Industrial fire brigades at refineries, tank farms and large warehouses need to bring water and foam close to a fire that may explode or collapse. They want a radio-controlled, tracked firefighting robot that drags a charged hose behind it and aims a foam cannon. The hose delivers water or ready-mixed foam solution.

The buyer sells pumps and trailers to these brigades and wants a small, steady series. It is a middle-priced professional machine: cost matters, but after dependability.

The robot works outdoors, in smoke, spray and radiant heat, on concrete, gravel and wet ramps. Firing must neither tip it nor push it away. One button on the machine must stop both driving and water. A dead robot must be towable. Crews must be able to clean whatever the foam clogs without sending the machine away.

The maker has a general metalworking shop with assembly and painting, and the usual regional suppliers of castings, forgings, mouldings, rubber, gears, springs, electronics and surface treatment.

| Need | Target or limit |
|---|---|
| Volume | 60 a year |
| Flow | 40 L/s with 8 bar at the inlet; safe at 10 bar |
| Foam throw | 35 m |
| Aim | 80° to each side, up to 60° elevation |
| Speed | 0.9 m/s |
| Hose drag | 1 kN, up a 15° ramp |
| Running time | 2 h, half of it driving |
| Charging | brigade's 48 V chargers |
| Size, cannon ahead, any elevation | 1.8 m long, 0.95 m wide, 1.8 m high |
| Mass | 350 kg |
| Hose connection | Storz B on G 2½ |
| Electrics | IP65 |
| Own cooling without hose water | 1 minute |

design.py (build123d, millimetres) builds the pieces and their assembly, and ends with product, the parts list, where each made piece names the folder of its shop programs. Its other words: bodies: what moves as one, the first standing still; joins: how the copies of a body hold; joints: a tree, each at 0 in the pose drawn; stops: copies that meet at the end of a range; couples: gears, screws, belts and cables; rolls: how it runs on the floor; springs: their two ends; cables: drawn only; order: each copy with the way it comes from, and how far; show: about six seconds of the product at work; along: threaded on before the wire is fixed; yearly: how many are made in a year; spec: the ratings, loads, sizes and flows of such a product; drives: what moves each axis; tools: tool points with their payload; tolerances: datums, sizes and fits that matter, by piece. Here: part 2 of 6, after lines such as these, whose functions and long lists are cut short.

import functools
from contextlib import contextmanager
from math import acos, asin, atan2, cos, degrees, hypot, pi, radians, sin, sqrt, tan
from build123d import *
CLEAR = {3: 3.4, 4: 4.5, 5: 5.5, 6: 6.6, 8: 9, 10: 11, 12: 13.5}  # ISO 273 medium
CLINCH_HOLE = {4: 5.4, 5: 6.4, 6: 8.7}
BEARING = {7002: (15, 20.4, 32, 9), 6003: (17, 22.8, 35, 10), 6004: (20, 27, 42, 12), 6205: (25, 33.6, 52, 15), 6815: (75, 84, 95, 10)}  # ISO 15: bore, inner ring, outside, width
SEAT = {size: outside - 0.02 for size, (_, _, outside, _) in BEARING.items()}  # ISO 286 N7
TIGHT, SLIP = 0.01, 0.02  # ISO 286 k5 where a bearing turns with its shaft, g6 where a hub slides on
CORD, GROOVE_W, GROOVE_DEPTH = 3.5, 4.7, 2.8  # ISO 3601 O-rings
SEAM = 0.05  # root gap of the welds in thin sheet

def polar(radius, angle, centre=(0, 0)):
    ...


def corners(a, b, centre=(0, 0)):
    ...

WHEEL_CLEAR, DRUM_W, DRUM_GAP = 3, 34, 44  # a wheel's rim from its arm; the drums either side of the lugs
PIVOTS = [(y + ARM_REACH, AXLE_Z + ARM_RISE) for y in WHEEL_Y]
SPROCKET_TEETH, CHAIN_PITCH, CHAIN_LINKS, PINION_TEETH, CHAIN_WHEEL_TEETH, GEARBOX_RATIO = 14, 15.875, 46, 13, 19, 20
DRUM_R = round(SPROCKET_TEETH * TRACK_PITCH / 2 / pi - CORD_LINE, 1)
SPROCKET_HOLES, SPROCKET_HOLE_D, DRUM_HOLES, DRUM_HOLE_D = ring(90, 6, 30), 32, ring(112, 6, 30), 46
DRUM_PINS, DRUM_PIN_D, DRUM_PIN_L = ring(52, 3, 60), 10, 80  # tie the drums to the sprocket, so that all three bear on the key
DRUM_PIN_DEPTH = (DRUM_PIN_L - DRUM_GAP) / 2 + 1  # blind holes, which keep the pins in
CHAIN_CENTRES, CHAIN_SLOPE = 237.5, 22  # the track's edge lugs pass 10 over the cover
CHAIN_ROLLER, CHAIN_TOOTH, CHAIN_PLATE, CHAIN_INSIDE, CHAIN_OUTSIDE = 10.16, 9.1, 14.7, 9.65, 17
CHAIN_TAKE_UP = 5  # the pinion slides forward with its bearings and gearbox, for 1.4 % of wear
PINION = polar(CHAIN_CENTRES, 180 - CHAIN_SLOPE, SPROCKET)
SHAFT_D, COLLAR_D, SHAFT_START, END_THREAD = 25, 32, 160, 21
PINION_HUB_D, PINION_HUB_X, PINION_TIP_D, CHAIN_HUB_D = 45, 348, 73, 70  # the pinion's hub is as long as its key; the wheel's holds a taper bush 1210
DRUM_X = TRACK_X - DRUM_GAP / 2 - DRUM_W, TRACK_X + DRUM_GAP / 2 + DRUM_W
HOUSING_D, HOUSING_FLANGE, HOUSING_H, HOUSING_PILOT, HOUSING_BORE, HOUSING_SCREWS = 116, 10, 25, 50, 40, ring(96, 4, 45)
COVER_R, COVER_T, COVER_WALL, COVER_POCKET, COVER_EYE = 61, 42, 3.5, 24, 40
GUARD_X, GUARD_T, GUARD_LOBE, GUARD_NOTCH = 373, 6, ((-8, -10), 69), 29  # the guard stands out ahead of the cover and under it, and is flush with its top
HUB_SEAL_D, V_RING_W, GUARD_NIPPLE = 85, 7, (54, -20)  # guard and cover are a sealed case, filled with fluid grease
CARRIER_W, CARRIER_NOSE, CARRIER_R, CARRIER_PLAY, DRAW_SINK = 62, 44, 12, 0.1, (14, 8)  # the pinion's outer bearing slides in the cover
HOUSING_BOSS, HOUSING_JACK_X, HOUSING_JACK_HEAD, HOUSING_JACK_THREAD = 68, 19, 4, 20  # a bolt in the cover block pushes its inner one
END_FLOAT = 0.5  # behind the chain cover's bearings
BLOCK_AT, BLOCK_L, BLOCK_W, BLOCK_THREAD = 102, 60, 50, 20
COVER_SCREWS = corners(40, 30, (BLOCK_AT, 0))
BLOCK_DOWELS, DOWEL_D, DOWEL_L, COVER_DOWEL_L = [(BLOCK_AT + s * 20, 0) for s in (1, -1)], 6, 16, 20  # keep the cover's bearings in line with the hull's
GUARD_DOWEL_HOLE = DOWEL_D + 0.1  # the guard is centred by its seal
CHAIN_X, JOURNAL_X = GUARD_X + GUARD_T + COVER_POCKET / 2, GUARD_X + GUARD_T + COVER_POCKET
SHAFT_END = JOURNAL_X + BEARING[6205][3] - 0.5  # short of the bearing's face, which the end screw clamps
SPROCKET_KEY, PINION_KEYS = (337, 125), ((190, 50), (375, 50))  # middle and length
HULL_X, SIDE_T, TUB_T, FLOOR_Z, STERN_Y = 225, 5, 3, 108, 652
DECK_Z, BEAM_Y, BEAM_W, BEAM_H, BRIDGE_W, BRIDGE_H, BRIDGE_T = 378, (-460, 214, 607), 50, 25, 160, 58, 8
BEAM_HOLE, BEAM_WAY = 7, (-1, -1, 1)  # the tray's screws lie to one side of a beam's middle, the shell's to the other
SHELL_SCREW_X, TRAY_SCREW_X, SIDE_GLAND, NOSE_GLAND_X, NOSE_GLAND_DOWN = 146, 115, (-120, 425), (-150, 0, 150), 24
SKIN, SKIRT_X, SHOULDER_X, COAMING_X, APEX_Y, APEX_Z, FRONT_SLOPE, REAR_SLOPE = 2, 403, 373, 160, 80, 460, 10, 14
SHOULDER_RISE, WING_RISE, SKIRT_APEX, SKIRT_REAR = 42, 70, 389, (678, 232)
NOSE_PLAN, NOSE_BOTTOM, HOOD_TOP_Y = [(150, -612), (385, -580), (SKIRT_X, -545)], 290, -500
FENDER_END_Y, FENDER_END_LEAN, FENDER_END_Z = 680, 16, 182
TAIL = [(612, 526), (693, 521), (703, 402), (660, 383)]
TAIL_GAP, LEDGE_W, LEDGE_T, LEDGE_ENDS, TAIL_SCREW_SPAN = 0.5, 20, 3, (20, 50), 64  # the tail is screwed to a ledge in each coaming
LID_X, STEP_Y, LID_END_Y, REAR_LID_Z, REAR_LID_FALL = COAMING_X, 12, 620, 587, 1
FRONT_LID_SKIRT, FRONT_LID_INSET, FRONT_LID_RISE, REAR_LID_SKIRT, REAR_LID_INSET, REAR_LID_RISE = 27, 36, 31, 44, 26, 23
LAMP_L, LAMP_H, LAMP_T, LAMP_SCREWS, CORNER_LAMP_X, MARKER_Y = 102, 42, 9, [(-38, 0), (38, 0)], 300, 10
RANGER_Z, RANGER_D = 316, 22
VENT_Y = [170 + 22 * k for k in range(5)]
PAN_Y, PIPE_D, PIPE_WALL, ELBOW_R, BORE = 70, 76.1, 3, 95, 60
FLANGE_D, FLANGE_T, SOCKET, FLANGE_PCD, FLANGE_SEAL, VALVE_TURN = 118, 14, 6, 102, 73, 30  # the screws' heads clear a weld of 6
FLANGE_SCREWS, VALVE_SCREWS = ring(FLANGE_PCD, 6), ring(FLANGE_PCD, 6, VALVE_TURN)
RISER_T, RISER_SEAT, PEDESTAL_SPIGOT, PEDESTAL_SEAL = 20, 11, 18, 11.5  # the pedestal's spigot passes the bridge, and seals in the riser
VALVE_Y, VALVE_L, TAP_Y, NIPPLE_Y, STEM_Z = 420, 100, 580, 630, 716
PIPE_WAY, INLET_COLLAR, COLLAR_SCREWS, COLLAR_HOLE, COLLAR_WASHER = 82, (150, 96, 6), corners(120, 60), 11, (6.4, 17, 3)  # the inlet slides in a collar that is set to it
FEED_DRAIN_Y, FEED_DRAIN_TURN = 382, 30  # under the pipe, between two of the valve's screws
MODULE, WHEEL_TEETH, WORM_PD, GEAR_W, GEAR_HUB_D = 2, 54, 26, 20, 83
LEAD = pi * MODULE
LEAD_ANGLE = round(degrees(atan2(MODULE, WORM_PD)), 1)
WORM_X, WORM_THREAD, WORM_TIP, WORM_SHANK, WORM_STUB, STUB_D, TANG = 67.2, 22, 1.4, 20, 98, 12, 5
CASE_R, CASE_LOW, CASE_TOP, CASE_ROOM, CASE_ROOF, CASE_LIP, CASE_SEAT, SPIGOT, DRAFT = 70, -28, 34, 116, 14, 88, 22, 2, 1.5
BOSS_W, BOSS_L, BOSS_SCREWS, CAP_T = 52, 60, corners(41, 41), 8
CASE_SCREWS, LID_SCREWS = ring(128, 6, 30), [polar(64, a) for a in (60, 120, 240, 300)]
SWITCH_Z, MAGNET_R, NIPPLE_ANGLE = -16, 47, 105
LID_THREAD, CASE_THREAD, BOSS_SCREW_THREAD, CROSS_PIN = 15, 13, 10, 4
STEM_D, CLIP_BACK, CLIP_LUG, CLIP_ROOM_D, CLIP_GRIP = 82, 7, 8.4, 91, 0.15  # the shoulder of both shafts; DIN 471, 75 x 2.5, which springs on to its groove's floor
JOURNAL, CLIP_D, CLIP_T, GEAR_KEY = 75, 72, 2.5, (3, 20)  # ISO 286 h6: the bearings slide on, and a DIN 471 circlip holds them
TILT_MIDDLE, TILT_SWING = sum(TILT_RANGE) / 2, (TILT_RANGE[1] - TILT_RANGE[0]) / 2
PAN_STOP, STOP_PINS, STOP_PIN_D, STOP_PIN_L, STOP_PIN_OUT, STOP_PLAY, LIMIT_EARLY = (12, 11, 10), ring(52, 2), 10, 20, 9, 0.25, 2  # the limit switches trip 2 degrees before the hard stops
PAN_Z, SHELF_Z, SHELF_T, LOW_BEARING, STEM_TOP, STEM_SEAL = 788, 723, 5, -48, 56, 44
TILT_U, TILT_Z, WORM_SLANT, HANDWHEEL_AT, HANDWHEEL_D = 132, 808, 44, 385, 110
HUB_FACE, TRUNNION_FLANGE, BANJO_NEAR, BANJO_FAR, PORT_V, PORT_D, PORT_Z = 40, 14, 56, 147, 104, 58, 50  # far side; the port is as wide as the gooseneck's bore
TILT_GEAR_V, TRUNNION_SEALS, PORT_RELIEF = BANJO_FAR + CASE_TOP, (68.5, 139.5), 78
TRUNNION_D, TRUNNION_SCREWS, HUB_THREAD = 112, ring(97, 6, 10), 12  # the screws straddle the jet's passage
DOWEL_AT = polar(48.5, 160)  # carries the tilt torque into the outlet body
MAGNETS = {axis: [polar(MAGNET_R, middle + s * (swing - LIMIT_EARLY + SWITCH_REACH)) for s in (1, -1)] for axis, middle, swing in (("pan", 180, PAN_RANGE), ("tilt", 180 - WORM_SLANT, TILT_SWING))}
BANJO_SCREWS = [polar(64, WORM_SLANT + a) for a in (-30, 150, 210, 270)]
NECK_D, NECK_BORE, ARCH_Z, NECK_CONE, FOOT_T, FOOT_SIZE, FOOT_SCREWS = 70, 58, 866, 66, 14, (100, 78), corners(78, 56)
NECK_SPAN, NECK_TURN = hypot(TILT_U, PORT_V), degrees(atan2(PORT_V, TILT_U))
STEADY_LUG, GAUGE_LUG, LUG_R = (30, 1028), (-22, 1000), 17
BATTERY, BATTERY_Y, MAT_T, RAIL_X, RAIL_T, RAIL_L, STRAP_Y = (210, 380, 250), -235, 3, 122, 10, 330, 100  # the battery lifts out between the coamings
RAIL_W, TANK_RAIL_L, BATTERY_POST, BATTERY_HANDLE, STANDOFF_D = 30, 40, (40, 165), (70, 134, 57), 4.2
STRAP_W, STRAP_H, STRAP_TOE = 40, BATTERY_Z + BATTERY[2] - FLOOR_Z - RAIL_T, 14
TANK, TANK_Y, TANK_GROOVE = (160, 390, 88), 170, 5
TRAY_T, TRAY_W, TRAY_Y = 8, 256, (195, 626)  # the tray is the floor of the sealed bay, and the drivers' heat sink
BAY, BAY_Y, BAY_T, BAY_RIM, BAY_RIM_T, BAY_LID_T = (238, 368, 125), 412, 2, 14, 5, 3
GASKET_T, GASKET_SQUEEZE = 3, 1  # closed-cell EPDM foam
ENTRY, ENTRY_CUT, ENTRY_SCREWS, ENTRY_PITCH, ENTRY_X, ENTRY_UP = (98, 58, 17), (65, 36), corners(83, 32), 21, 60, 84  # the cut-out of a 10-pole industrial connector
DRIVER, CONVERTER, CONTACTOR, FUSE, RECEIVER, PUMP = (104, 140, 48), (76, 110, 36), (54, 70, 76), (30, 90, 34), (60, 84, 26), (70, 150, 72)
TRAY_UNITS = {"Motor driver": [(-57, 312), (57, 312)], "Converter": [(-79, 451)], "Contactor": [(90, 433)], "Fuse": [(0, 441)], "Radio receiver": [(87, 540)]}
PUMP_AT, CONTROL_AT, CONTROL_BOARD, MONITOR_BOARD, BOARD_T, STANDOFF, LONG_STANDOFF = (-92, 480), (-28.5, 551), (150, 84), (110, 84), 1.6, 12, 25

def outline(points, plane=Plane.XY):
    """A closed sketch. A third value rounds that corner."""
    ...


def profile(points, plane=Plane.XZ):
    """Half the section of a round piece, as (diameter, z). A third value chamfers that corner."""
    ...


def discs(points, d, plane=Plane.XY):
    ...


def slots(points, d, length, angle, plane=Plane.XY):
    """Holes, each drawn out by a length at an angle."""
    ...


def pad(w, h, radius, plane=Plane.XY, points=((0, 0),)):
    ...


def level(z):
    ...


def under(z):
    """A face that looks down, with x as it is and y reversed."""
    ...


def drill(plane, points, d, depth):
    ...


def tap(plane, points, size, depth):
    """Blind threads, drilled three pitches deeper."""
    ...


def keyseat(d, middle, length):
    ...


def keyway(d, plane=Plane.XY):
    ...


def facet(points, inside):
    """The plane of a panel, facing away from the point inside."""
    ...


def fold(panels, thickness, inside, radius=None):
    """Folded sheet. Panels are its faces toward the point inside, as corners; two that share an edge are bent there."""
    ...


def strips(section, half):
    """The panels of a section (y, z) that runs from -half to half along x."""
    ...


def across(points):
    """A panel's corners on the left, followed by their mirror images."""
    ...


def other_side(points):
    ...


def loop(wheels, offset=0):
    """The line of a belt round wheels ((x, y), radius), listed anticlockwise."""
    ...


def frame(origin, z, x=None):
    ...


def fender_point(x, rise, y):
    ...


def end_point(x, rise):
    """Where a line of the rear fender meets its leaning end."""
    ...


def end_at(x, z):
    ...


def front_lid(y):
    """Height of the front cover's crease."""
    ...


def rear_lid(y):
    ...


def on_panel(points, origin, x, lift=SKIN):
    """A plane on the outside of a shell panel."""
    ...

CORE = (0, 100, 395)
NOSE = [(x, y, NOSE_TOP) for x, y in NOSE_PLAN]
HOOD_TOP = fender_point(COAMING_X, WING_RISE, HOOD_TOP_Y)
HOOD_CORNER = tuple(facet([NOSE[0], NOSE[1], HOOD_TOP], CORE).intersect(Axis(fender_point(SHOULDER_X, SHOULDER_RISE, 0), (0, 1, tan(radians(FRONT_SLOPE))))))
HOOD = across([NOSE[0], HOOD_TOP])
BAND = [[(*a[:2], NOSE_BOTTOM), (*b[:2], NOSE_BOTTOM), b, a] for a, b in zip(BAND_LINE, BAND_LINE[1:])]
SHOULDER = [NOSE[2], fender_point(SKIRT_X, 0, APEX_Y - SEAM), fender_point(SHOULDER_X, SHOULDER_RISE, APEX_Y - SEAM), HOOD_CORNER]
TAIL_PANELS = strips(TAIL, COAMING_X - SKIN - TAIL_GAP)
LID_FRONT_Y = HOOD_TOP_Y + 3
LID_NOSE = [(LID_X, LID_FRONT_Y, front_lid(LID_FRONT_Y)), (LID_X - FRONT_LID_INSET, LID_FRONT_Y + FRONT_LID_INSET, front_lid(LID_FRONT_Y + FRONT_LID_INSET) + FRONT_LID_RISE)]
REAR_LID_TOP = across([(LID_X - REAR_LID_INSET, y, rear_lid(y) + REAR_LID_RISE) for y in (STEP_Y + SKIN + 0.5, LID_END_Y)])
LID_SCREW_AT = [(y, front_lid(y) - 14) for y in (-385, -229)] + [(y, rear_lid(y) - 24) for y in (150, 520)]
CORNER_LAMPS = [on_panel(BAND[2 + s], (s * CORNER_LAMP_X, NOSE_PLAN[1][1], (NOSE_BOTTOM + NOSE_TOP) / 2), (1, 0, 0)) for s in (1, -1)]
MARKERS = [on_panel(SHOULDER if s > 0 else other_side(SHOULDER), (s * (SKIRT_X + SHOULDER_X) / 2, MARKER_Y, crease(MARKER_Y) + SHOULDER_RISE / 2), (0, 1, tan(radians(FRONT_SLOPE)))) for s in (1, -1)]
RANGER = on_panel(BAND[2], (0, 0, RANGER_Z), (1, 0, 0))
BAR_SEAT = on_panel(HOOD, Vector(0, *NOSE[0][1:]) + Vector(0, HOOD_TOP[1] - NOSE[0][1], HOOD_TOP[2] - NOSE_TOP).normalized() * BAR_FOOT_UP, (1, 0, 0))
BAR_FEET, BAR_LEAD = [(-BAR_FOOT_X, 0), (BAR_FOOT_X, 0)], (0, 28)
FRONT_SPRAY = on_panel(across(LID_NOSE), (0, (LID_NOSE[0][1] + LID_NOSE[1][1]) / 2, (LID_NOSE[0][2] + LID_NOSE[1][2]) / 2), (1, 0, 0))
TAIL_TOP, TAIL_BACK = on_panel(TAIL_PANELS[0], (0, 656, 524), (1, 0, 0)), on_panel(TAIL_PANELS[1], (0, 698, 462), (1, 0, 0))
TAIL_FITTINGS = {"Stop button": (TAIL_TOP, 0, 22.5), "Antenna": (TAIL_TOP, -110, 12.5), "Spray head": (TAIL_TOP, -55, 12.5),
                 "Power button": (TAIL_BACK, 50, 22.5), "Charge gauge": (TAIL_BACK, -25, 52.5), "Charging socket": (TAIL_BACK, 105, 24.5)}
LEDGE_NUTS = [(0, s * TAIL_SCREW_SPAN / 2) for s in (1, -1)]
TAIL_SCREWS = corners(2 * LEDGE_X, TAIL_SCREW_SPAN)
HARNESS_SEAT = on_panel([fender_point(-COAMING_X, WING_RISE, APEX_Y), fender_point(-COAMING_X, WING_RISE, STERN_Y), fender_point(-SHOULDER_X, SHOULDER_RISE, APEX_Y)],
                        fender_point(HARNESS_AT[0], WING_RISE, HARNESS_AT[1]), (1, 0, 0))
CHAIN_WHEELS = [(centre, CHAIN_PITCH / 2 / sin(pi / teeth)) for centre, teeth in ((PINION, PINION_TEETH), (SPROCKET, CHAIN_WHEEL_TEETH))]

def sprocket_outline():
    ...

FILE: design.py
def make_sprocket():
    with BuildPart() as sprocket:
        extrude(sprocket_outline(), DRUM_GAP)
        drill(level(DRUM_GAP), [(0, 0)], SHAFT_D, DRUM_GAP)
        drill(level(DRUM_GAP), SPROCKET_HOLES, SPROCKET_HOLE_D, DRUM_GAP)
        drill(level(DRUM_GAP), DRUM_PINS, DRUM_PIN_D, DRUM_GAP)
        keyway(SHAFT_D)
    return sprocket.part


DRUM_BLANK = [(SHAFT_D, 0, 0.5), (2 * DRUM_R, 0, 1.5), (2 * DRUM_R, DRUM_W, 1.5), (SHAFT_D, DRUM_W, 0.5)]


def make_sprocket_drum():
    """Carries the track's running face beside the teeth."""
    with BuildPart() as drum:
        revolve(profile(DRUM_BLANK), Axis.Z)
        drill(level(DRUM_W), DRUM_HOLES, DRUM_HOLE_D, DRUM_W)
        drill(level(DRUM_W), DRUM_PINS, DRUM_PIN_D, DRUM_PIN_DEPTH)
        keyway(SHAFT_D)
    return drum.part


def drive_shaft(start, collar_end):
    """z is the distance from the robot's middle."""
    seat, collar, slip, tight = HULL_X + HOUSING_FLANGE, HULL_X + HOUSING_H, SHAFT_D - SLIP, SHAFT_D + TIGHT
    inboard = [(slip, start, 1), (slip, seat - 1), (tight, seat)] if start < seat else [(tight, start, 1)]
    revolve(profile([(0, start), *inboard, (tight, collar), (COLLAR_D, collar), (COLLAR_D, collar_end), (slip, collar_end), (slip, SHAFT_END, 0.8), (0, SHAFT_END)]), Axis.Z)
    tap(level(SHAFT_END), [(0, 0)], 10, END_THREAD)


def make_sprocket_shaft():
    with BuildPart() as shaft:
        drive_shaft(HULL_X + HOUSING_FLANGE, DRUM_X[0])
        keyseat(SHAFT_D, *SPROCKET_KEY)
    return shaft.part


def make_pinion_shaft():
    with BuildPart() as shaft:
        drive_shaft(SHAFT_START, PINION_HUB_X)
        for seat in PINION_KEYS:
            keyseat(SHAFT_D, *seat)
    return shaft.part


GAP_SEAT_R, GAP_SEAT_ANGLE, GAP_FLANK_R = 5.2, 123, 23  # ISO 606, midway between the narrowest and the widest tooth gap
PINION_FACES = CHAIN_X - CHAIN_TOOTH / 2, CHAIN_X + CHAIN_TOOTH / 2
PINION_BLANK = [(SHAFT_D, PINION_HUB_X, 0.5), (PINION_HUB_D, PINION_HUB_X, 1), (PINION_HUB_D, PINION_FACES[0]), (PINION_TIP_D - 12, PINION_FACES[0]), (PINION_TIP_D, PINION_FACES[0] + 1.5),
                (PINION_TIP_D, PINION_FACES[1] - 1.5), (PINION_TIP_D - 12, PINION_FACES[1]), (PINION_HUB_D, PINION_FACES[1]), (PINION_HUB_D, JOURNAL_X - 2, 1), (COLLAR_D - 1, JOURNAL_X - 2), (COLLAR_D - 1, JOURNAL_X), (SHAFT_D, JOURNAL_X, 0.5)]


def pinion_outline():
    pin, half = (CHAIN_WHEELS[0][1], 0), GAP_SEAT_ANGLE / 2
    flank = [polar(GAP_FLANK_R, sweep - half, polar(GAP_SEAT_R + GAP_FLANK_R, 180 - half, pin)) for sweep in (0, 9, 18)]
    other = [(x, -y) for x, y in flank]
    gap = Face(Wire([Edge.make_three_point_arc(other[0], polar(GAP_SEAT_R, 180, pin), flank[0]), Edge.make_three_point_arc(*flank), Edge.make_three_point_arc(flank[2], (PINION_TIP_D / 2 + 3, 0), other[2]), Edge.make_three_point_arc(*other[::-1])]))
    with BuildSketch() as sketch:
        Circle(PINION_TIP_D / 2 + 0.2)
        with PolarLocations(0, PINION_TEETH):
            add(gap, mode=Mode.SUBTRACT)
    return sketch.sketch


def make_chain_pinion():
    """z is the distance from the robot's middle. Its key bears 130 MPa at the drive's peak."""
    with BuildPart() as pinion:
        revolve(profile(PINION_BLANK), Axis.Z)
        extrude(pinion_outline(), JOURNAL_X, mode=Mode.INTERSECT)
        keyway(SHAFT_D, level(CHAIN_X))
    return pinion.part


def make_bearing_housing():
    seat = SEAT[6205]
    with BuildPart() as housing:
        revolve(profile([(HOUSING_BORE, -4, 0.5), (HOUSING_PILOT, -4, 0.5), (HOUSING_PILOT, 0), (HOUSING_D, 0, 0.5), (HOUSING_D, HOUSING_FLANGE, 1), (HOUSING_BOSS, HOUSING_FLANGE), (HOUSING_BOSS, HOUSING_H, 1),
                         (seat, HOUSING_H, 0.5), (seat, HOUSING_FLANGE), (HOUSING_BORE, HOUSING_FLANGE)]), Axis.Z)
        drill(level(HOUSING_FLANGE), HOUSING_SCREWS, CLEAR[8], HOUSING_FLANGE)
    return housing.part


BLOCK_ENDS = {DOWEL_L - SIDE_T: under(0), DOWEL_L / 2: level(GUARD_X - HULL_X)}  # by how deep their dowels go
HOUSING_JACK_SEAT = Plane((BLOCK_AT - BLOCK_L / 2, 0, HOUSING_JACK_X), (0, 0, 1), (-1, 0, 0))


def make_cover_block():
    with BuildPart() as block:
        extrude(pad(BLOCK_L, BLOCK_W, 0, points=[(BLOCK_AT, 0)]), GUARD_X - HULL_X)
        for depth, face in BLOCK_ENDS.items():
            tap(face, COVER_SCREWS, 8, BLOCK_THREAD)
            drill(face, BLOCK_DOWELS, DOWEL_D, depth + 2)
        tap(HOUSING_JACK_SEAT, [(0, 0)], 6, HOUSING_JACK_THREAD)
    return block.part


def make_chain_guard():
    y, z = (a - b for a, b in zip(PIVOTS[-1], PINION))
    with BuildPart() as guard:
        extrude(Face(loop([((0, 0), COVER_R), GUARD_LOBE, ((CHAIN_CENTRES, 0), COVER_R)])), GUARD_T)
        extrude(slots([(0, 0)], PINION_HUB_D + 2, CHAIN_TAKE_UP, 180), GUARD_T, mode=Mode.SUBTRACT)  # the V-ring's lip covers it
        drill(level(GUARD_T), [(CHAIN_CENTRES, 0)], HUB_SEAL_D, GUARD_T)  # seat of the 70 x 85 x 6 seal
        drill(level(GUARD_T), [GUARD_NIPPLE], 6, GUARD_T)
        drill(level(GUARD_T), [polar(hypot(y, z), degrees(atan2(z, y)) + CHAIN_SLOPE)], 2 * GUARD_NOTCH, GUARD_T)  # passes the frame's end, behind which it lies
        drill(level(GUARD_T), BLOCK_DOWELS, GUARD_DOWEL_HOLE, GUARD_T)
        drill(level(GUARD_T), COVER_SCREWS, CLEAR[8], GUARD_T)
    return guard.part


def cover_outline(radius):
    with BuildSketch() as sketch:
        with Locations((CHAIN_CENTRES / 2, 0)):
            SlotCenterToCenter(CHAIN_CENTRES, 2 * radius)
    return sketch.sketch


def carrier_outline(travel=0, play=0):
    """The bearing carrier, or the room that it slides in."""
    front, back = -CARRIER_NOSE - travel - play, CARRIER_W / 2 + play
    return pad(back - front, CARRIER_W + 2 * play, CARRIER_R + play, points=[((front + back) / 2, 0)])


def cover_pocket():
    """The chain's room. Its front wall is thick, for the draw screw."""
    front = -CARRIER_NOSE - CHAIN_TAKE_UP - CARRIER_PLAY
    with BuildSketch() as sketch:
        add(cover_outline(COVER_R - COVER_WALL))
        split(bisect_by=Plane.YZ.offset(front))
        fillet(vertices().group_by(Axis.X)[0], CARRIER_R)
        add(pad(BLOCK_L, BLOCK_W - 6, 8, points=[(BLOCK_AT, 0)]), mode=Mode.SUBTRACT)
    return sketch.sketch


COVER_EDGE, COVER_SINK, COVER_SINK_D, COVER_DOWEL, COVER_LAND = 3, 5, 15, 8, GASKET_T - GASKET_SQUEEZE
COVER_EYES, CARRIER_T = [(-CHAIN_TAKE_UP / 2, 0), (CHAIN_CENTRES, 0)], BEARING[6205][3]
DRAW_SEAT = Plane((-COVER_R, 0, COVER_POCKET + CARRIER_T / 2), (0, 0, 1), (-1, 0, 0))
CARRIER_END = Plane((-CARRIER_NOSE, 0, CARRIER_T / 2), (0, 0, 1), (-1, 0, 0))


def make_chain_cover():
    """Its boss seats on the guard, at z = 0; its rim stands back for the gasket."""
    with BuildPart() as cover:
        extrude(cover_outline(COVER_R), COVER_T)
        chamfer(cover.edges().group_by(Axis.Z)[-1], COVER_EDGE)
        extrude(cover_pocket(), COVER_POCKET, mode=Mode.SUBTRACT)
        extrude(cover_outline(COVER_R + 1) - cover_outline(CARRIER_NOSE), COVER_LAND, mode=Mode.SUBTRACT)
        extrude(carrier_outline(CHAIN_TAKE_UP, CARRIER_PLAY), COVER_POCKET + CARRIER_T + END_FLOAT, mode=Mode.SUBTRACT)
        drill(under(COVER_POCKET), COVER_EYES[1:], SEAT[6205], CARRIER_T + END_FLOAT)
        drill(level(COVER_T), COVER_EYES, COVER_EYE, COVER_T)
        drill(level(COVER_T), COVER_SCREWS, CLEAR[8], COVER_T)
        drill(level(COVER_T), COVER_SCREWS, COVER_SINK_D, COVER_SINK)
        drill(under(0), BLOCK_DOWELS, DOWEL_D + SLIP, COVER_DOWEL)
        drill(DRAW_SEAT, [(0, 0)], CLEAR[8], COVER_R - CARRIER_NOSE)
        drill(DRAW_SEAT, [(0, 0)], *DRAW_SINK)
    return cover.part


def make_bearing_carrier():
    """The draw screw in its nose holds it against the chain's pull."""
    with BuildPart() as carrier:
        extrude(carrier_outline(), CARRIER_T)
        drill(level(CARRIER_T), [(0, 0)], SEAT[6205], CARRIER_T)
        drill(CARRIER_END, [(0, 0)], 8, CARRIER_NOSE)
    return carrier.part


def make_chain_gasket():
    with BuildPart() as gasket:
        extrude(cover_outline(COVER_R), GASKET_T)
        extrude(cover_outline(COVER_R - 5), GASKET_T, mode=Mode.SUBTRACT)
    return gasket.part


# Shell and covers, each folded panel where it lies on the robot

def lamp_holes(plane):
    drill(plane, LAMP_SCREWS, CLEAR[4], SKIN)
    drill(plane, [(0, 0)], 10, SKIN)


def make_nose_band():
    with BuildPart() as band:
        fold(BAND, SKIN, CORE)
        for seat in CORNER_LAMPS:
            lamp_holes(seat)
        drill(RANGER, [(0, 0)], RANGER_D + 0.5, SKIN)
    return band.part


def make_hood():
    wing = [NOSE[0], NOSE[1], HOOD_CORNER, HOOD_TOP]
    with BuildPart() as hood:
        fold([HOOD, wing, other_side(wing)], SKIN, CORE)
        drill(BAR_SEAT, BAR_FEET, CLEAR[8], SKIN)
        drill(BAR_SEAT, [BAR_LEAD], 10, SKIN)
    return hood.part


CORNER_PANEL = [NOSE[1], NOSE[2], HOOD_CORNER]


def flat(points):
    """A flat panel of the shell on its own plane; returns that plane."""
    plane = facet(points, CORE)
    extrude(outline([tuple(plane.to_local_coords(Vector(p)))[:2] for p in points]), SKIN)
    return plane


def both_sides(points):
    """Where a flat panel lies on the left, and turned over on the right."""
    left, right = facet(points, CORE), facet(other_side(points), CORE)
    return [left.location, frame(right.origin + right.z_dir * SKIN, -right.z_dir, right.x_dir)]


def make_hood_corner():
    with BuildPart() as corner:
        flat(CORNER_PANEL)
    return corner.part


def make_front_fender(side=1):
    y = APEX_Y - SEAM
    skirt = [(SKIRT_X, NOSE[2][1], NOSE_BOTTOM), (SKIRT_X, y, SKIRT_APEX), SHOULDER[1], SHOULDER[0]]
    wing = [SHOULDER[3], SHOULDER[2], fender_point(COAMING_X, WING_RISE, y), HOOD_TOP]
    with BuildPart() as fender:
        fold([wing, SHOULDER, skirt], SKIN, CORE)
        lamp_holes(MARKERS[0])
        if side < 0:
            mirror(about=Plane.YZ, mode=Mode.REPLACE)
    return fender.part


FENDER_LINES = [(COAMING_X, WING_RISE), (SHOULDER_X, SHOULDER_RISE), (SKIRT_X, 0)]
FENDER_END = [*(end_point(*line) for line in FENDER_LINES), end_at(SKIRT_X, FENDER_END_Z), end_at(HULL_X + 3, FENDER_END_Z), end_at(HULL_X + 3, DECK_Z - 3), end_at(COAMING_X, DECK_Z - 3)]


def make_rear_fender(side=1):
    front, back = [fender_point(*line, APEX_Y + SEAM) for line in FENDER_LINES], FENDER_END[:3]
    skirt = [front[2], back[2], FENDER_END[3], (SKIRT_X, FENDER_END[3][1] - 20, FENDER_END_Z), (SKIRT_X, *SKIRT_REAR), (SKIRT_X, APEX_Y + SEAM, SKIRT_APEX)]
    with BuildPart() as fender:
        fold([[front[k], back[k], back[k + 1], front[k + 1]] for k in (0, 1)] + [skirt], SKIN, CORE)
        if side < 0:
            mirror(about=Plane.YZ, mode=Mode.REPLACE)
            drill(HARNESS_SEAT, [(0, 0)], 22.5, SKIN)
    return fender.part


def make_fender_end():
    with BuildPart() as end:
        flat(FENDER_END)
    return end.part


def make_coaming(side=1):
    x, foot, start, end = COAMING_X - SKIN, DECK_Z + SKIN, LID_FRONT_Y + 3, TAIL[3][0] - 10
    edge = [(start, foot), (end, foot), (end, foot + 4), (TAIL[3][0], foot + 4), (TAIL[2][0] + 3, TAIL[2][1] - 1), (TAIL[1][0] + 3, TAIL[1][1] + 3), (LID_END_Y - 2, TAIL[0][1] + 2),
            (LID_END_Y - 2, rear_lid(LID_END_Y) - 5), (STEP_Y + 5, rear_lid(STEP_Y) - 5), (STEP_Y + 5, front_lid(STEP_Y) - 22), (STEP_Y - 3, front_lid(STEP_Y) - 22), (STEP_Y - 3, front_lid(STEP_Y) - 4), (start, front_lid(start) - 4)]
    with BuildPart() as coaming:
        fold([[(x, *p) for p in edge], [(x, start, foot), (x, end, foot), (x - 24, end, foot), (x - 24, start, foot)]], SKIN, CORE)
        drill(Plane.YZ.offset(COAMING_X), LID_SCREW_AT, CLINCH_HOLE[6], SKIN)
        drill(level(foot), [p for p in SHELL_SCREWS if p[0] > 0], 8, SKIN)
        if side < 0:
            mirror(about=Plane.YZ, mode=Mode.REPLACE)
    return coaming.part


def make_tail():
    with BuildPart() as tail:
        fold(TAIL_PANELS, SKIN, (0, 600, 450))
        for face, x, d in TAIL_FITTINGS.values():
            drill(face, [(x, 0)], d, SKIN)
        drill(TAIL_BACK, TAIL_SCREWS, CLEAR[6], SKIN)
    return tail.part


def make_tail_ledge():
    """Lies under the tail's top and back; drawn on the robot's middle."""
    top, back = (face.offset(-SKIN - LEDGE_T) for face in (TAIL_TOP, TAIL_BACK))
    start, end = top.from_local_coords((0, -LEDGE_ENDS[0])), back.from_local_coords((0, LEDGE_ENDS[1]))
    with BuildPart() as ledge:
        fold(strips([(p.Y, p.Z) for p in (start, back.intersect(Axis(start, top.y_dir)), end)], LEDGE_W / 2), LEDGE_T, CORE)
        drill(TAIL_BACK.offset(-SKIN), LEDGE_NUTS, CLINCH_HOLE[6], LEDGE_T)
    return ledge.part


def lid_holes(points):
    extrude(discs(points, CLEAR[6], Plane.YZ), LID_X + SKIN, both=True, mode=Mode.SUBTRACT)


def make_front_cover():
    back = [(LID_X, STEP_Y, front_lid(STEP_Y)), (LID_X - FRONT_LID_INSET, STEP_Y, front_lid(STEP_Y) + FRONT_LID_RISE)]
    slope = [LID_NOSE[0], back[0], back[1], LID_NOSE[1]]
    skirt = [LID_NOSE[0], back[0], *((LID_X, y, front_lid(y) - drop) for y, drop in ((STEP_Y, 12), (-90, 12), (-200, FRONT_LID_SKIRT), (LID_FRONT_Y, FRONT_LID_SKIRT)))]
    with BuildPart() as cover:
        fold([across([LID_NOSE[1], back[1]]), slope, skirt, other_side(slope), other_side(skirt)], SKIN, CORE)
        lid_holes(LID_SCREW_AT[:2])
    return cover.part


def make_cover_nose():
    with BuildPart() as nose:
        fold([across(LID_NOSE), across([LID_NOSE[0], (LID_X, LID_FRONT_Y, LID_NOSE[0][2] - FRONT_LID_SKIRT)])], SKIN, CORE)
        drill(FRONT_SPRAY, [(0, 0)], TAIL_FITTINGS["Spray head"][2], SKIN)
    return nose.part


def lid_end(y, bottom):
    x = LID_X + SKIN
    half = [(x, bottom), (x, rear_lid(y) + 1), (x - REAR_LID_INSET - 1, rear_lid(y) + REAR_LID_RISE + SKIN)]
    extrude(outline(half + [(-a, b) for a, b in half[::-1]]), SKIN)


def make_cover_step():
    with BuildPart() as step:
        lid_end(STEP_Y, front_lid(STEP_Y) - 12)
    return step.part


def make_cover_end():
    with BuildPart() as end:
        lid_end(LID_END_Y, rear_lid(LID_END_Y) - REAR_LID_SKIRT)
    return end.part


def make_rear_cover():
    edge = [(LID_X, y, rear_lid(y)) for _, y, _ in REAR_LID_TOP[:2]]
    slope = [*edge, REAR_LID_TOP[1], REAR_LID_TOP[0]]
    skirt = [*edge, *((x, y, z - REAR_LID_SKIRT) for x, y, z in edge[::-1])]
    with BuildPart() as cover:
        fold([REAR_LID_TOP, slope, skirt, other_side(slope), other_side(skirt)], SKIN, CORE)
        lid_holes(LID_SCREW_AT[2:])
        with BuildSketch(PEDESTAL_SEAT):
            with Locations((0, -PAN_Y / 2)):
                SlotCenterToCenter(PAN_Y, PIPE_D + 4, rotation=90)
        extrude(amount=-SKIN, mode=Mode.SUBTRACT)
        for panel, s in ((slope, 1), (other_side(slope), -1)):
            for y in VENT_Y:
                seat = on_panel(panel, (s * (LID_X - REAR_LID_INSET / 2), y, rear_lid(y) + REAR_LID_RISE / 2), (0, 1, 0))
                extrude(pad(14, 8, 3, seat), -SKIN, mode=Mode.SUBTRACT)
    return cover.part


PEDESTAL_SEAT = on_panel(REAR_LID_TOP, (0, PAN_Y, rear_lid(PAN_Y) + REAR_LID_RISE), (1, 0, 0))


def make_pedestal_collar():
    with BuildPart() as collar:
        extrude(pad(200, 108, 8), 3)
        drill(level(3), [(0, 0)], PIPE_D + 0.4, 3)
        extrude(pad(1, 30, 0, points=[(0, -48)]), 3, mode=Mode.SUBTRACT)  # a slit lets the pedestal out as the cover slides aft
    return collar.part


# Waterway and fittings in the hull

FLANGE_BORE, SEATED, PIPE_SOCKET = 66, FLANGE_T - SOCKET, PIPE_D + 0.3
FLANGE_BACK = [(FLANGE_D, 0, 0.5), (FLANGE_D, FLANGE_T, 1), (PIPE_SOCKET, FLANGE_T, 0.5), (PIPE_SOCKET, SEATED)]


def make_pipe_flange():
    """z = 0 is the sealing face, with a recess for the O-ring."""
    recess = FLANGE_SEAL + 2 * CORD
    with BuildPart() as flange:
        revolve(profile([(FLANGE_BORE, GROOVE_DEPTH), (recess, GROOVE_DEPTH), (recess, 0), *FLANGE_BACK, (FLANGE_BORE, SEATED)]), Axis.Z)
        drill(level(FLANGE_T), FLANGE_SCREWS, CLEAR[8], FLANGE_T)
    return flange.part


def make_pedestal_flange():
    """z = 0 lies on the bridge, which its spigot keeps dry."""
    with BuildPart() as flange:
        revolve(profile([(BORE + 2, -PEDESTAL_SPIGOT, 1), (JOURNAL, -PEDESTAL_SPIGOT, 0.5), (JOURNAL, 0), *FLANGE_BACK, (BORE + 2, SEATED)]), Axis.Z)
        seal_groove(-PEDESTAL_SEAL - GROOVE_W)
        drill(level(FLANGE_T), FLANGE_SCREWS, CLEAR[8], FLANGE_T)
    return flange.part

def make_riser_flange():
    """z = 0 lies under the bridge."""
    with BuildPart() as flange:
        revolve(profile([(BORE + 2, RISER_SEAT), (JOURNAL + 0.2, RISER_SEAT), (JOURNAL + 0.2, 2.5), (JOURNAL + 2, 0), (FLANGE_D, 0, 0.5), (FLANGE_D, RISER_T, 1), (PIPE_SOCKET, RISER_T, 0.5),
                         (PIPE_SOCKET, RISER_T - SOCKET), (BORE + 2, RISER_T - SOCKET)]), Axis.Z)
        drill(level(RISER_T), FLANGE_SCREWS, 8, RISER_T)
    return flange.part


PEDESTAL_L, FEED_L, INLET_L = STEM_Z - DECK_Z - SEATED, VALVE_Y - SEATED - PAN_Y - ELBOW_R, NIPPLE_Y - VALVE_Y - VALVE_L - SEATED
TAP_AT, FEED_DRAIN_AT, TAP_D = TAP_Y - VALVE_Y - VALVE_L - SEATED, FEED_DRAIN_Y - PAN_Y - ELBOW_R, 20


def make_pipe(length, tapping=None):
    with BuildPart() as pipe:
        extrude(discs([(0, 0)], PIPE_D), length)
        drill(level(length), [(0, 0)], PIPE_D - 2 * PIPE_WALL, length)
        if tapping:
            drill(Plane.YZ.offset(PIPE_D / 2), [(0, tapping)], TAP_D, 10)
    return pipe.part


def make_pedestal_pipe():
    return make_pipe(PEDESTAL_L)


def make_feed_pipe():
    return make_pipe(FEED_L, FEED_DRAIN_AT)


def make_inlet_pipe():
    return make_pipe(INLET_L, TAP_AT)


G_THREAD, G_PITCH, G_LENGTH, NIPPLE_L = 75.18, 2.309, 36, 80  # ISO 228 G2 1/2


def make_inlet_nipple():
    """Its spigot enters the inlet pipe, and is welded to it; its plain shank slides in the collar."""
    spigot, shank = PIPE_D - 2 * PIPE_WALL - 0.3, NIPPLE_L - G_LENGTH
    with BuildPart() as nipple:
        revolve(profile([(BORE + 2, -SOCKET, 1), (spigot, -SOCKET, 1), (spigot, 0), (PIPE_D, 0), (PIPE_D, shank - 1), (G_THREAD, shank), (G_THREAD, NIPPLE_L, 1.6), (BORE + 2, NIPPLE_L, 1)]), Axis.Z)
    return nipple.part


def make_inlet_collar():
    """Bears the hose's side pull. Its wide holes take up the welded pipes' scatter."""
    w, h, t = INLET_COLLAR
    with BuildPart() as collar:
        extrude(pad(w, h, 12), t)
        drill(level(t), [(0, 0)], PIPE_SOCKET, t)
        drill(level(t), COLLAR_SCREWS, COLLAR_HOLE, t)
    return collar.part


def hat(width, height, foot, breadth):
    """A strap over a box; its feet lie on z = 0 and its crown's underside at height."""
    x, t = width / 2, SKIN
    with BuildSketch(Plane.XZ) as sketch:
        add(outline([(-foot - STRAP_TOE, 0), (-x, 0, 2 * t), (-x, height, t), (x, height, t), (x, 0, 2 * t), (foot + STRAP_TOE, 0), (foot + STRAP_TOE, t), (x + t, t, t), (x + t, height + t, 2 * t), (-x - t, height + t, 2 * t), (-x - t, t, t), (-foot - STRAP_TOE, t)]))
    extrude(sketch.sketch, breadth / 2, both=True)
    drill(level(t), [(-foot, 0), (foot, 0)], CLEAR[8], t)


def make_battery_strap():
    with BuildPart() as strap:
        hat(BATTERY[0] + 1, STRAP_H, RAIL_X, STRAP_W)
    return strap.part


TANK_RAIL_X = TANK[0] / 2 + 26


def make_tank_strap():
    with BuildPart() as strap:
        hat(TANK[0] + 4, TANK[2] - TANK_GROOVE - RAIL_T, TANK_RAIL_X, 30)
    return strap.part


def make_battery_mat():
    with BuildPart() as mat:
        extrude(pad(*BATTERY[:2], 10), MAT_T)
    return mat.part


def ears(size, centre=(0, 0)):
    """The two fixing holes of a unit, fore and aft."""
    return [(centre[0], centre[1] + s * (size[1] / 2 + 6)) for s in (1, -1)]


def board_holes(size, centre=(0, 0)):
    return corners(size[0] - 10, size[1] - 10, centre)


UNIT_SIZE = {"Motor driver": DRIVER, "Converter": CONVERTER, "Contactor": CONTACTOR, "Fuse": FUSE, "Radio receiver": RECEIVER}
TRAY_SCREWS = [(s * TRAY_SCREW_X, y + way * BEAM_HOLE) for s in (1, -1) for y, way in zip(BEAM_Y[1:], BEAM_WAY[1:])]
SHELL_SCREWS = [(s * SHELL_SCREW_X, y - way * BEAM_HOLE) for s in (1, -1) for y, way in zip(BEAM_Y, BEAM_WAY)]


def make_tray():
    with BuildPart() as tray:
        extrude(pad(TRAY_W, TRAY_Y[1] - TRAY_Y[0], 6, points=[(0, sum(TRAY_Y) / 2)]), TRAY_T)
        top = level(TRAY_T)
        drill(top, TRAY_SCREWS, CLEAR[6], TRAY_T)
        drill(top, [hole for name, spots in TRAY_UNITS.items() for spot in spots for hole in ears(UNIT_SIZE[name], spot)] + ears(PUMP, PUMP_AT), 5, TRAY_T)
        drill(top, board_holes(CONTROL_BOARD, CONTROL_AT), STANDOFF_D, TRAY_T)
    return tray.part


BAY_END, ENTRIES = Plane.XZ.offset(BAY[1] / 2 + BAY_T), [(s * ENTRY_X, ENTRY_UP) for s in (1, -1)]
ENTRY_NUTS = [(x + a, z + b) for x, z in ENTRIES for a, b in ENTRY_SCREWS]
BAY_SCREW_SPAN = [size + BAY_RIM + 3 for size in BAY[:2]]
BAY_SCREWS = [p for a, b in ((1, 1), (1 / 3, 1), (1, 1 / 3)) for p in corners(a * BAY_SCREW_SPAN[0], b * BAY_SCREW_SPAN[1])]


def make_bay_wall():
    """One end and one side. Two are welded tight to each other, to the tray and to the rim."""
    x, y, top = BAY[0] / 2, BAY[1] / 2, BAY[2]
    line = [(-x - BAY_T, -y), (x, -y), (x, y)]
    with BuildPart() as wall:
        fold([[(*a, 0), (*b, 0), (*b, top), (*a, top)] for a, b in zip(line, line[1:])], BAY_T, (0, 0, top / 2))
        extrude(pad(*ENTRY_CUT, 2, BAY_END, ENTRIES), -BAY_T, mode=Mode.SUBTRACT)
        drill(BAY_END, ENTRY_NUTS, CLINCH_HOLE[5], BAY_T)
    return wall.part


def bay_plate(thickness, holes, is_open):
    """Rim, gasket and lid share their outline; the screws stand outside the walls."""
    extrude(pad(BAY[0] + 2 * BAY_RIM, BAY[1] + 2 * BAY_RIM, 5), thickness)
    drill(level(thickness), BAY_SCREWS, holes, thickness)
    if is_open:
        extrude(pad(*BAY[:2], BAY_T), thickness, mode=Mode.SUBTRACT)


def make_bay_rim():
    with BuildPart() as rim:
        bay_plate(BAY_RIM_T, 4, True)
        drill(level(BAY_RIM_T), [(x, y - BAY_Y) for x, y in TRAY_SCREWS if y > BAY_Y], 14, BAY_RIM_T)  # notches let the tray's rear screws pass
    return rim.part


def make_bay_gasket():
    with BuildPart() as gasket:
        bay_plate(GASKET_T, CLEAR[4], True)
    return gasket.part


def make_bay_lid():
    with BuildPart() as lid:
        bay_plate(BAY_LID_T, CLEAR[4], False)
    return lid.part


def make_board(size):
    with BuildPart() as board:
        extrude(pad(*size, 0), BOARD_T)
        drill(level(BOARD_T), board_holes(size), 3.2, BOARD_T)
    return board.part


def make_control_board():
    return make_board(CONTROL_BOARD)


def make_monitor_board():
    return make_board(MONITOR_BOARD)


# The two swivels

def lean(height):
    """What the draft adds at the parting, for a wall of this height."""
    return abs(height) * tan(radians(DRAFT))


BOSS = [(x - WORM_X, z, *corner) for x, z, *corner in ((BOSS_W / 2, -BOSS_W / 2), (-BOSS_W / 2, -BOSS_W / 2, 4), (-BOSS_W / 2 - lean(BOSS_W / 2), 0), (-BOSS_W / 2, BOSS_W / 2, 4), (BOSS_W / 2, BOSS_W / 2))]


def case_body(stock=0):
    """The outside of the swivel case, parted at z = 0."""
    low, top, swell = CASE_LOW - stock, CASE_TOP + stock, lean(CASE_TOP)
    revolve(profile([(0, low), (2 * CASE_R, low), (2 * (CASE_R + swell), 0), (2 * CASE_R, top), (0, top)]), Axis.Z)
    extrude(outline(BOSS, Plane.XZ), BOSS_L + stock, both=True)


BOSS_ENDS = [Plane((-WORM_X, s * BOSS_L, 0), (1, 0, 0), (0, s, 0)) for s in (1, -1)]
SWITCH_SEAT = Plane((0, -CASE_R - 1, SWITCH_Z), (1, 0, 0), (0, -1, 0))
NIPPLE_SEAT = Plane((*polar(CASE_R + 1, NIPPLE_ANGLE), 0), (0, 0, 1), (*polar(1, NIPPLE_ANGLE), 0))


GATE_FLAT, GATE_LOW = CASE_R + 0.2, -11


def make_swivel_case():
    seat = SEAT[6815]
    with BuildPart() as case:
        case_body()
        extrude(pad(4, 40, 0, level(GATE_LOW), [(GATE_FLAT + 2, 0)]), CASE_TOP - GATE_LOW, mode=Mode.SUBTRACT)  # where the gate is dressed
        revolve(profile([(0, CASE_LOW), (CASE_ROOM, CASE_LOW), (CASE_ROOM, CASE_ROOF), (CASE_LIP, CASE_ROOF), (CASE_LIP, CASE_SEAT), (seat, CASE_SEAT), (seat, CASE_TOP - 0.5), (seat + 1, CASE_TOP), (0, CASE_TOP)]), Axis.Z, mode=Mode.SUBTRACT)
        drill(BOSS_ENDS[0], [(0, 0)], SEAT[7002], 2 * BOSS_L)
        for end in BOSS_ENDS:
            tap(end, BOSS_SCREWS, 5, BOSS_SCREW_THREAD)
        tap(level(CASE_TOP), CASE_SCREWS, 6, CASE_THREAD)
        tap(under(CASE_LOW), LID_SCREWS, 6, LID_THREAD)
        drill(SWITCH_SEAT, [(0, 0)], 8, 15)
        drill(NIPPLE_SEAT, [(0, 0)], 6, 15)
    return case.part


GEAR_PD = MODULE * WHEEL_TEETH / cos(radians(LEAD_ANGLE))
GEAR_BACKLASH, GEAR_PLAY, MAGNET_SEAT = 0.12, 0.1, (6.1, 3)
GEAR_FACE, GEAR_BODY_D, THROAT_R = 13, 102, 16
GEAR_OD = GEAR_PD + 3 * MODULE
GEAR_RIM = [(GEAR_BODY_D, -GEAR_FACE / 2), (GEAR_OD, -GEAR_FACE / 2), (GEAR_OD, GEAR_FACE / 2), (GEAR_BODY_D, GEAR_FACE / 2)]
GEAR_BODY = [(GEAR_BODY_D, GEAR_W / 2), (CASE_LIP - 2, GEAR_W / 2), (CASE_LIP - 2, CASE_SEAT - 1), (GEAR_HUB_D, CASE_SEAT - 1), (GEAR_HUB_D, CASE_SEAT), (JOURNAL + GEAR_PLAY, CASE_SEAT, 1),
             (JOURNAL + GEAR_PLAY, -GEAR_W / 2, 1), (GEAR_BODY_D, -GEAR_W / 2)]


def throat(z):
    """How far the teeth rise round the worm, at z from the wheel's middle."""
    return THROAT_R - sqrt(THROAT_R ** 2 - z ** 2)


def wheel_teeth(z):
    """Involute teeth, 20 degrees, right-handed at the worm's lead angle; at z = 0 a gap faces +x."""
    pressure = atan2(tan(radians(20)), cos(radians(LEAD_ANGLE)))
    base, root, tip = GEAR_PD / 2 * cos(pressure), GEAR_PD / 2 - 1.25 * MODULE + throat(z), GEAR_PD / 2 + MODULE + throat(z)
    half = lambda r: degrees(pi / 2 / WHEEL_TEETH + (2 * throat(z) * tan(pressure) - GEAR_BACKLASH) / GEAR_PD + tan(pressure) - pressure - tan(acos(base / r)) + acos(base / r))
    edges = []
    for k in range(WHEEL_TEETH):
        middle = (k + 0.5) * 360 / WHEEL_TEETH + degrees(z * tan(radians(LEAD_ANGLE)) / (GEAR_PD / 2))
        rising, falling = ([polar(r, middle + way * half(r)) for r in (root, (root + tip) / 2, tip)] for way in (-1, 1))
        edges += [Edge.make_three_point_arc(*rising), Edge.make_line(rising[2], falling[2]), Edge.make_three_point_arc(*falling[::-1]), Edge.make_line(falling[0], polar(root, middle + 360 / WHEEL_TEETH - half(root)))]
    return Pos(0, 0, z) * Face(Wire(edges))


def make_worm_wheel():
    """Its teeth wrap round the worm, and bear on it across their whole face."""
    with BuildPart() as wheel:
        loft([wheel_teeth(k * GEAR_FACE / 4) for k in range(-2, 3)])
        extrude(Face(Wire.make_circle(GEAR_OD / 2), [Wire.make_circle(CASE_LIP / 2)]), GEAR_W, both=True, mode=Mode.INTERSECT)
        revolve(profile(GEAR_BODY), Axis.Z)
        keyway(JOURNAL)
        drill(under(-GEAR_W / 2), [(x, -y) for pair in MAGNETS.values() for x, y in pair], *MAGNET_SEAT)
    return wheel.part


WORM_OD, WORM_ROOT, WORM_END = WORM_PD + 2 * MODULE, WORM_PD - 2.5 * MODULE, BOSS_L - SPIGOT
WORM_PIN, WORM_SHOULDER, WORM_JOURNAL, TANG_DEPTH = WORM_STUB - 10, WORM_END - BEARING[7002][3], BEARING[7002][0] + TIGHT, 8
WORM_BLANK = [(0, -WORM_END), (WORM_JOURNAL, -WORM_END, 0.5), (WORM_JOURNAL, -WORM_SHOULDER), (WORM_SHANK, -WORM_SHOULDER), (WORM_SHANK, -WORM_THREAD), (WORM_OD, -WORM_THREAD, 2), (WORM_OD, WORM_THREAD, 2), (WORM_SHANK, WORM_THREAD),
              (WORM_SHANK, WORM_SHOULDER), (WORM_JOURNAL, WORM_SHOULDER), (WORM_JOURNAL, WORM_END, 0.5), (STUB_D - 0.03, WORM_END), (STUB_D - 0.03, WORM_STUB, 0.5), (0, WORM_STUB)]


def make_worm():
    """Single start, right-handed; a slot for the motor's tang at -z, a stub for the handwheel at +z."""
    flank = (WORM_OD + 1 - WORM_ROOT) / 2 * tan(radians(20))
    with BuildPart() as worm:
        revolve(profile(WORM_BLANK), Axis.Z)
        gap = outline([(WORM_ROOT / 2, -WORM_TIP / 2), (WORM_OD / 2 + 0.5, -WORM_TIP / 2 - flank), (WORM_OD / 2 + 0.5, WORM_TIP / 2 + flank), (WORM_ROOT / 2, WORM_TIP / 2)], Plane.XZ)
        turn = Solid.sweep(gap.face(), Edge.make_helix(LEAD, LEAD, WORM_PD / 2), is_frenet=True)
        for k in range(-5, 5):
            add(Pos(0, 0, k * LEAD) * turn, mode=Mode.SUBTRACT)
        extrude(pad(TANG, WORM_OD, 0, level(-WORM_END)), TANG_DEPTH, mode=Mode.SUBTRACT)
        drill(Plane.YZ.offset(STUB_D), [(0, WORM_PIN)], CROSS_PIN, 2 * STUB_D)
    return worm.part


CAP_R, WORM_SEAL_D = 5, 22


def make_worm_cap():
    with BuildPart() as cap:
        extrude(pad(BOSS_W, BOSS_W, CAP_R), CAP_T)
        extrude(discs([(0, 0)], BEARING[7002][2] - 0.05), -SPIGOT)
        drill(level(CAP_T), [(0, 0)], WORM_SEAL_D, CAP_T + SPIGOT)  # seat of the 12 x 22 x 7 seal
        drill(level(CAP_T), BOSS_SCREWS, CLEAR[5], CAP_T)
    return cap.part


SEAL_ROOT, CLIP_GROOVE, STEM_CLIP = JOURNAL + 0.2 - 2 * GROOVE_DEPTH, CLIP_T + 0.15, CASE_TOP - SPIGOT


def seal_groove(z):
    revolve(profile([(SEAL_ROOT, z), (JOURNAL + 1, z), (JOURNAL + 1, z + GROOVE_W), (SEAL_ROOT, z + GROOVE_W)]), Axis.Z, mode=Mode.SUBTRACT)


def clip_groove(z):
    revolve(profile([(CLIP_D, z), (JOURNAL + 1, z), (JOURNAL + 1, z + CLIP_GROOVE), (CLIP_D, z + CLIP_GROOVE)]), Axis.Z, mode=Mode.SUBTRACT)


def make_pan_stem():
    """Its spigot enters the pedestal pipe, and is welded to it."""
    foot, spigot = STEM_Z - PAN_Z, PIPE_D - 2 * PIPE_WALL - 0.3
    with BuildPart() as stem:
        revolve(profile([(BORE, foot - SOCKET, 1), (spigot, foot - SOCKET, 1), (spigot, foot), (STEM_D, foot, 0.5), (STEM_D, LOW_BEARING), (JOURNAL, LOW_BEARING), (JOURNAL, STEM_TOP, 1), (BORE, STEM_TOP, 1)]), Axis.Z)
        clip_groove(STEM_CLIP)
        seal_groove(STEM_SEAL)
        keyseat(JOURNAL, *GEAR_KEY)
    return stem.part


def make_pan_stop():
    """A lug on the stem, which runs in a notch of the shelf."""
    with BuildPart() as lug:
        extrude(pad(PAN_STOP[0], PAN_STOP[2], 0), PAN_STOP[1])
    return lug.part


def make_stem_spacer():
    length = -GEAR_W / 2 - LOW_BEARING - BEARING[6815][3]
    with BuildPart() as spacer:
        revolve(profile([(JOURNAL + 0.2, 0, 0.5), (GEAR_HUB_D, 0), (GEAR_HUB_D, length), (JOURNAL + 0.2, length, 0.5)]), Axis.Z)
    return spacer.part


FOOT_LOW = SHELF_Z + SHELF_T - PAN_Z


def make_pan_foot():
    seat, pilot = SEAT[6815], CASE_ROOM - 0.1
    with BuildPart() as foot:
        revolve(profile([(CASE_LIP, FOOT_LOW, 0.5), (2 * CASE_R, FOOT_LOW, 1), (2 * CASE_R, CASE_LOW, 0.5), (pilot, CASE_LOW), (pilot, CASE_LOW + 3, 0.5), (seat, CASE_LOW + 3, 0.5), (seat, LOW_BEARING - 1), (CASE_LIP, LOW_BEARING - 1)]), Axis.Z)
        drill(level(CASE_LOW), LID_SCREWS, CLEAR[6], CASE_LOW - FOOT_LOW)
    return foot.part


TRUNNION_CLIP = TILT_GEAR_V + GEAR_W / 2
TRUNNION_END, WINDOW_FLOOR, WINDOW_L, SINK, SINK_D = TRUNNION_CLIP + 8.5, 14, 54, 6, 13
TRUNNION_FLOOR = PORT_V + WINDOW_L / 2 + 3
CASE_LID_T, LID_BOSS_D, LID_BOSS = 6, 76, TILT_GEAR_V - TRUNNION_END - CASE_LOW - 1


def stop_slots():
    """The trunnion's two pins end the tilt in these."""
    radius = hypot(*STOP_PINS[0])
    half = TILT_SWING - degrees(STOP_PLAY / radius)
    with BuildSketch() as sketch:
        for middle in (WORM_SLANT + 90, WORM_SLANT + 270):
            SlotArc(Edge.make_three_point_arc(*(polar(radius, middle + k * half) for k in (-1, 0, 1))), STOP_PIN_D + 2 * STOP_PLAY)
    return sketch.sketch


LID_BLANK = [(0, -CASE_LID_T), (2 * CASE_R, -CASE_LID_T, 1.5), (2 * CASE_R, 0), (CASE_ROOM - 0.1, 0), (CASE_ROOM - 0.1, 3, 0.5), (LID_BOSS_D, 3), (LID_BOSS_D, LID_BOSS, 0.5), (0, LID_BOSS)]


def make_case_lid():
    with BuildPart() as lid:
        revolve(profile(LID_BLANK), Axis.Z)
        extrude(Pos(0, 0, LID_BOSS) * stop_slots(), STOP_PIN_OUT, dir=(0, 0, -1), mode=Mode.SUBTRACT)
        drill(Plane.XY, LID_SCREWS, CLEAR[6], CASE_LID_T)
    return lid.part


def make_trunnion():
    """z is the distance from the barrel's middle; the window looks along +x."""
    face, back = HUB_FACE, HUB_FACE + TRUNNION_FLANGE
    with BuildPart() as trunnion:
        revolve(profile([(BORE, face - 3, 0.5), (67.9, face - 3, 0.5), (67.9, face), (TRUNNION_D, face, 0.5), (TRUNNION_D, back, 0.5), (STEM_D, back), (STEM_D, BANJO_NEAR), (JOURNAL, BANJO_NEAR), (JOURNAL, TRUNNION_END, 1),
                         (0, TRUNNION_END), (0, TRUNNION_FLOOR), (BORE, TRUNNION_FLOOR)]), Axis.Z)
        for z in TRUNNION_SEALS:
            seal_groove(z)
        clip_groove(TRUNNION_CLIP)
        keyseat(JOURNAL, TILT_GEAR_V - GEAR_KEY[0], GEAR_KEY[1])
        extrude(pad(JOURNAL, WINDOW_L, 0, Plane.YZ.offset(WINDOW_FLOOR), [(0, PORT_V)]), JOURNAL, mode=Mode.SUBTRACT)
        drill(level(back), TRUNNION_SCREWS, CLEAR[6], TRUNNION_FLANGE)
        drill(level(back), TRUNNION_SCREWS, SINK_D, SINK)
        drill(level(back), [DOWEL_AT], DOWEL_D, TRUNNION_FLANGE)
        drill(level(TRUNNION_END), STOP_PINS, STOP_PIN_D, STOP_PIN_L - STOP_PIN_OUT + 5)
    return trunnion.part


PORT_FACE = Plane((0, PORT_Z, PORT_V), (1, 0, 0), (0, 1, 0))
PORT_SEAL, PORT_THREAD, BANJO_SINK, BANJO_SINK_D = 60, 15, 12, 16
RELIEF = [(JOURNAL + 0.2, PORT_V + PORT_D / 2 + 5), (PORT_RELIEF, PORT_V + PORT_D / 2 + 1), (PORT_RELIEF, PORT_V - PORT_D / 2), (JOURNAL + 0.2, PORT_V - PORT_D / 2 - 1.5)]


def make_banjo():
    """Feeds the trunnion from the gooseneck. z is the distance from the barrel's middle, y is up.
    The bore is relieved at the port, so that the outer O-ring passes its edge untouched."""
    seat, width = SEAT[6815], BEARING[6815][3]
    with BuildPart() as banjo:
        revolve(profile([(seat, BANJO_NEAR, 0.5), (2 * CASE_R, BANJO_NEAR, 3), (2 * CASE_R, BANJO_FAR, 0.5), (seat - 0.05, BANJO_FAR), (seat - 0.05, BANJO_FAR + SPIGOT, 0.3), (CASE_LIP, BANJO_FAR + SPIGOT), (CASE_LIP, BANJO_FAR + 1),
                         (JOURNAL + 0.2, BANJO_FAR + 1, 1), *RELIEF, (JOURNAL + 0.2, BANJO_NEAR + width + 1, 1), (CASE_LIP, BANJO_NEAR + width + 1), (CASE_LIP, BANJO_NEAR + width), (seat, BANJO_NEAR + width)]), Axis.Z)
        extrude(pad(4 * CASE_R, 4 * CASE_R, 0, PORT_FACE), CASE_R, mode=Mode.SUBTRACT)
        drill(PORT_FACE, [(0, 0)], PORT_D, PORT_Z)
        drill(PORT_FACE, [(0, 0)], PORT_SEAL + 2 * CORD, GROOVE_DEPTH)
        tap(PORT_FACE, FOOT_SCREWS, 8, PORT_THREAD)
        drill(level(BANJO_FAR), BANJO_SCREWS, CLEAR[6], BANJO_FAR - BANJO_NEAR)
        drill(level(BANJO_NEAR + BANJO_SINK), BANJO_SCREWS, BANJO_SINK_D, BANJO_SINK)
    return banjo.part


def arch():
    """The gooseneck's middle line, in its parting plane."""
    with BuildLine(Plane.XZ) as line:
        Line((0, 0), (0, ARCH_H))
        ThreePointArc((0, ARCH_H), (NECK_SPAN / 2, ARCH_H + NECK_SPAN / 2), (NECK_SPAN, ARCH_H))
        Line((NECK_SPAN, ARCH_H), (NECK_SPAN, FOOT_H))
    return line.wire()


NECK_BASE = PAN_Z + CASE_TOP
ARCH_H, FOOT_H, BASE_T = ARCH_Z - NECK_BASE, TILT_Z + PORT_Z - NECK_BASE, 16
NECK_FOOT = Plane((NECK_SPAN, 0, FOOT_H), (*polar(1, NECK_TURN), 0), (0, 0, 1))
NECK_SCREWS = [polar(64, a + NECK_TURN) for a in (30, 90, 210, 270)]
LUG_TOPS = [(x, z - NECK_BASE) for x, z in (STEADY_LUG, GAUGE_LUG)]
STEM_ROOM, CLIP_ROOM, FOOT_R, NECK_SINK_D, STEADY_THREAD, GAUGE_THREAD = STEM_TOP - CASE_TOP + 1, 4, 9, 16, 16, 12
LUG_SCREWS = [polar(8, NECK_TURN + a, (STEADY_LUG[0], 0)) for a in (90, 270)]
GAUGE_PASSAGE, NECK_WEB, NECK_BLEND = 97, 18, 4
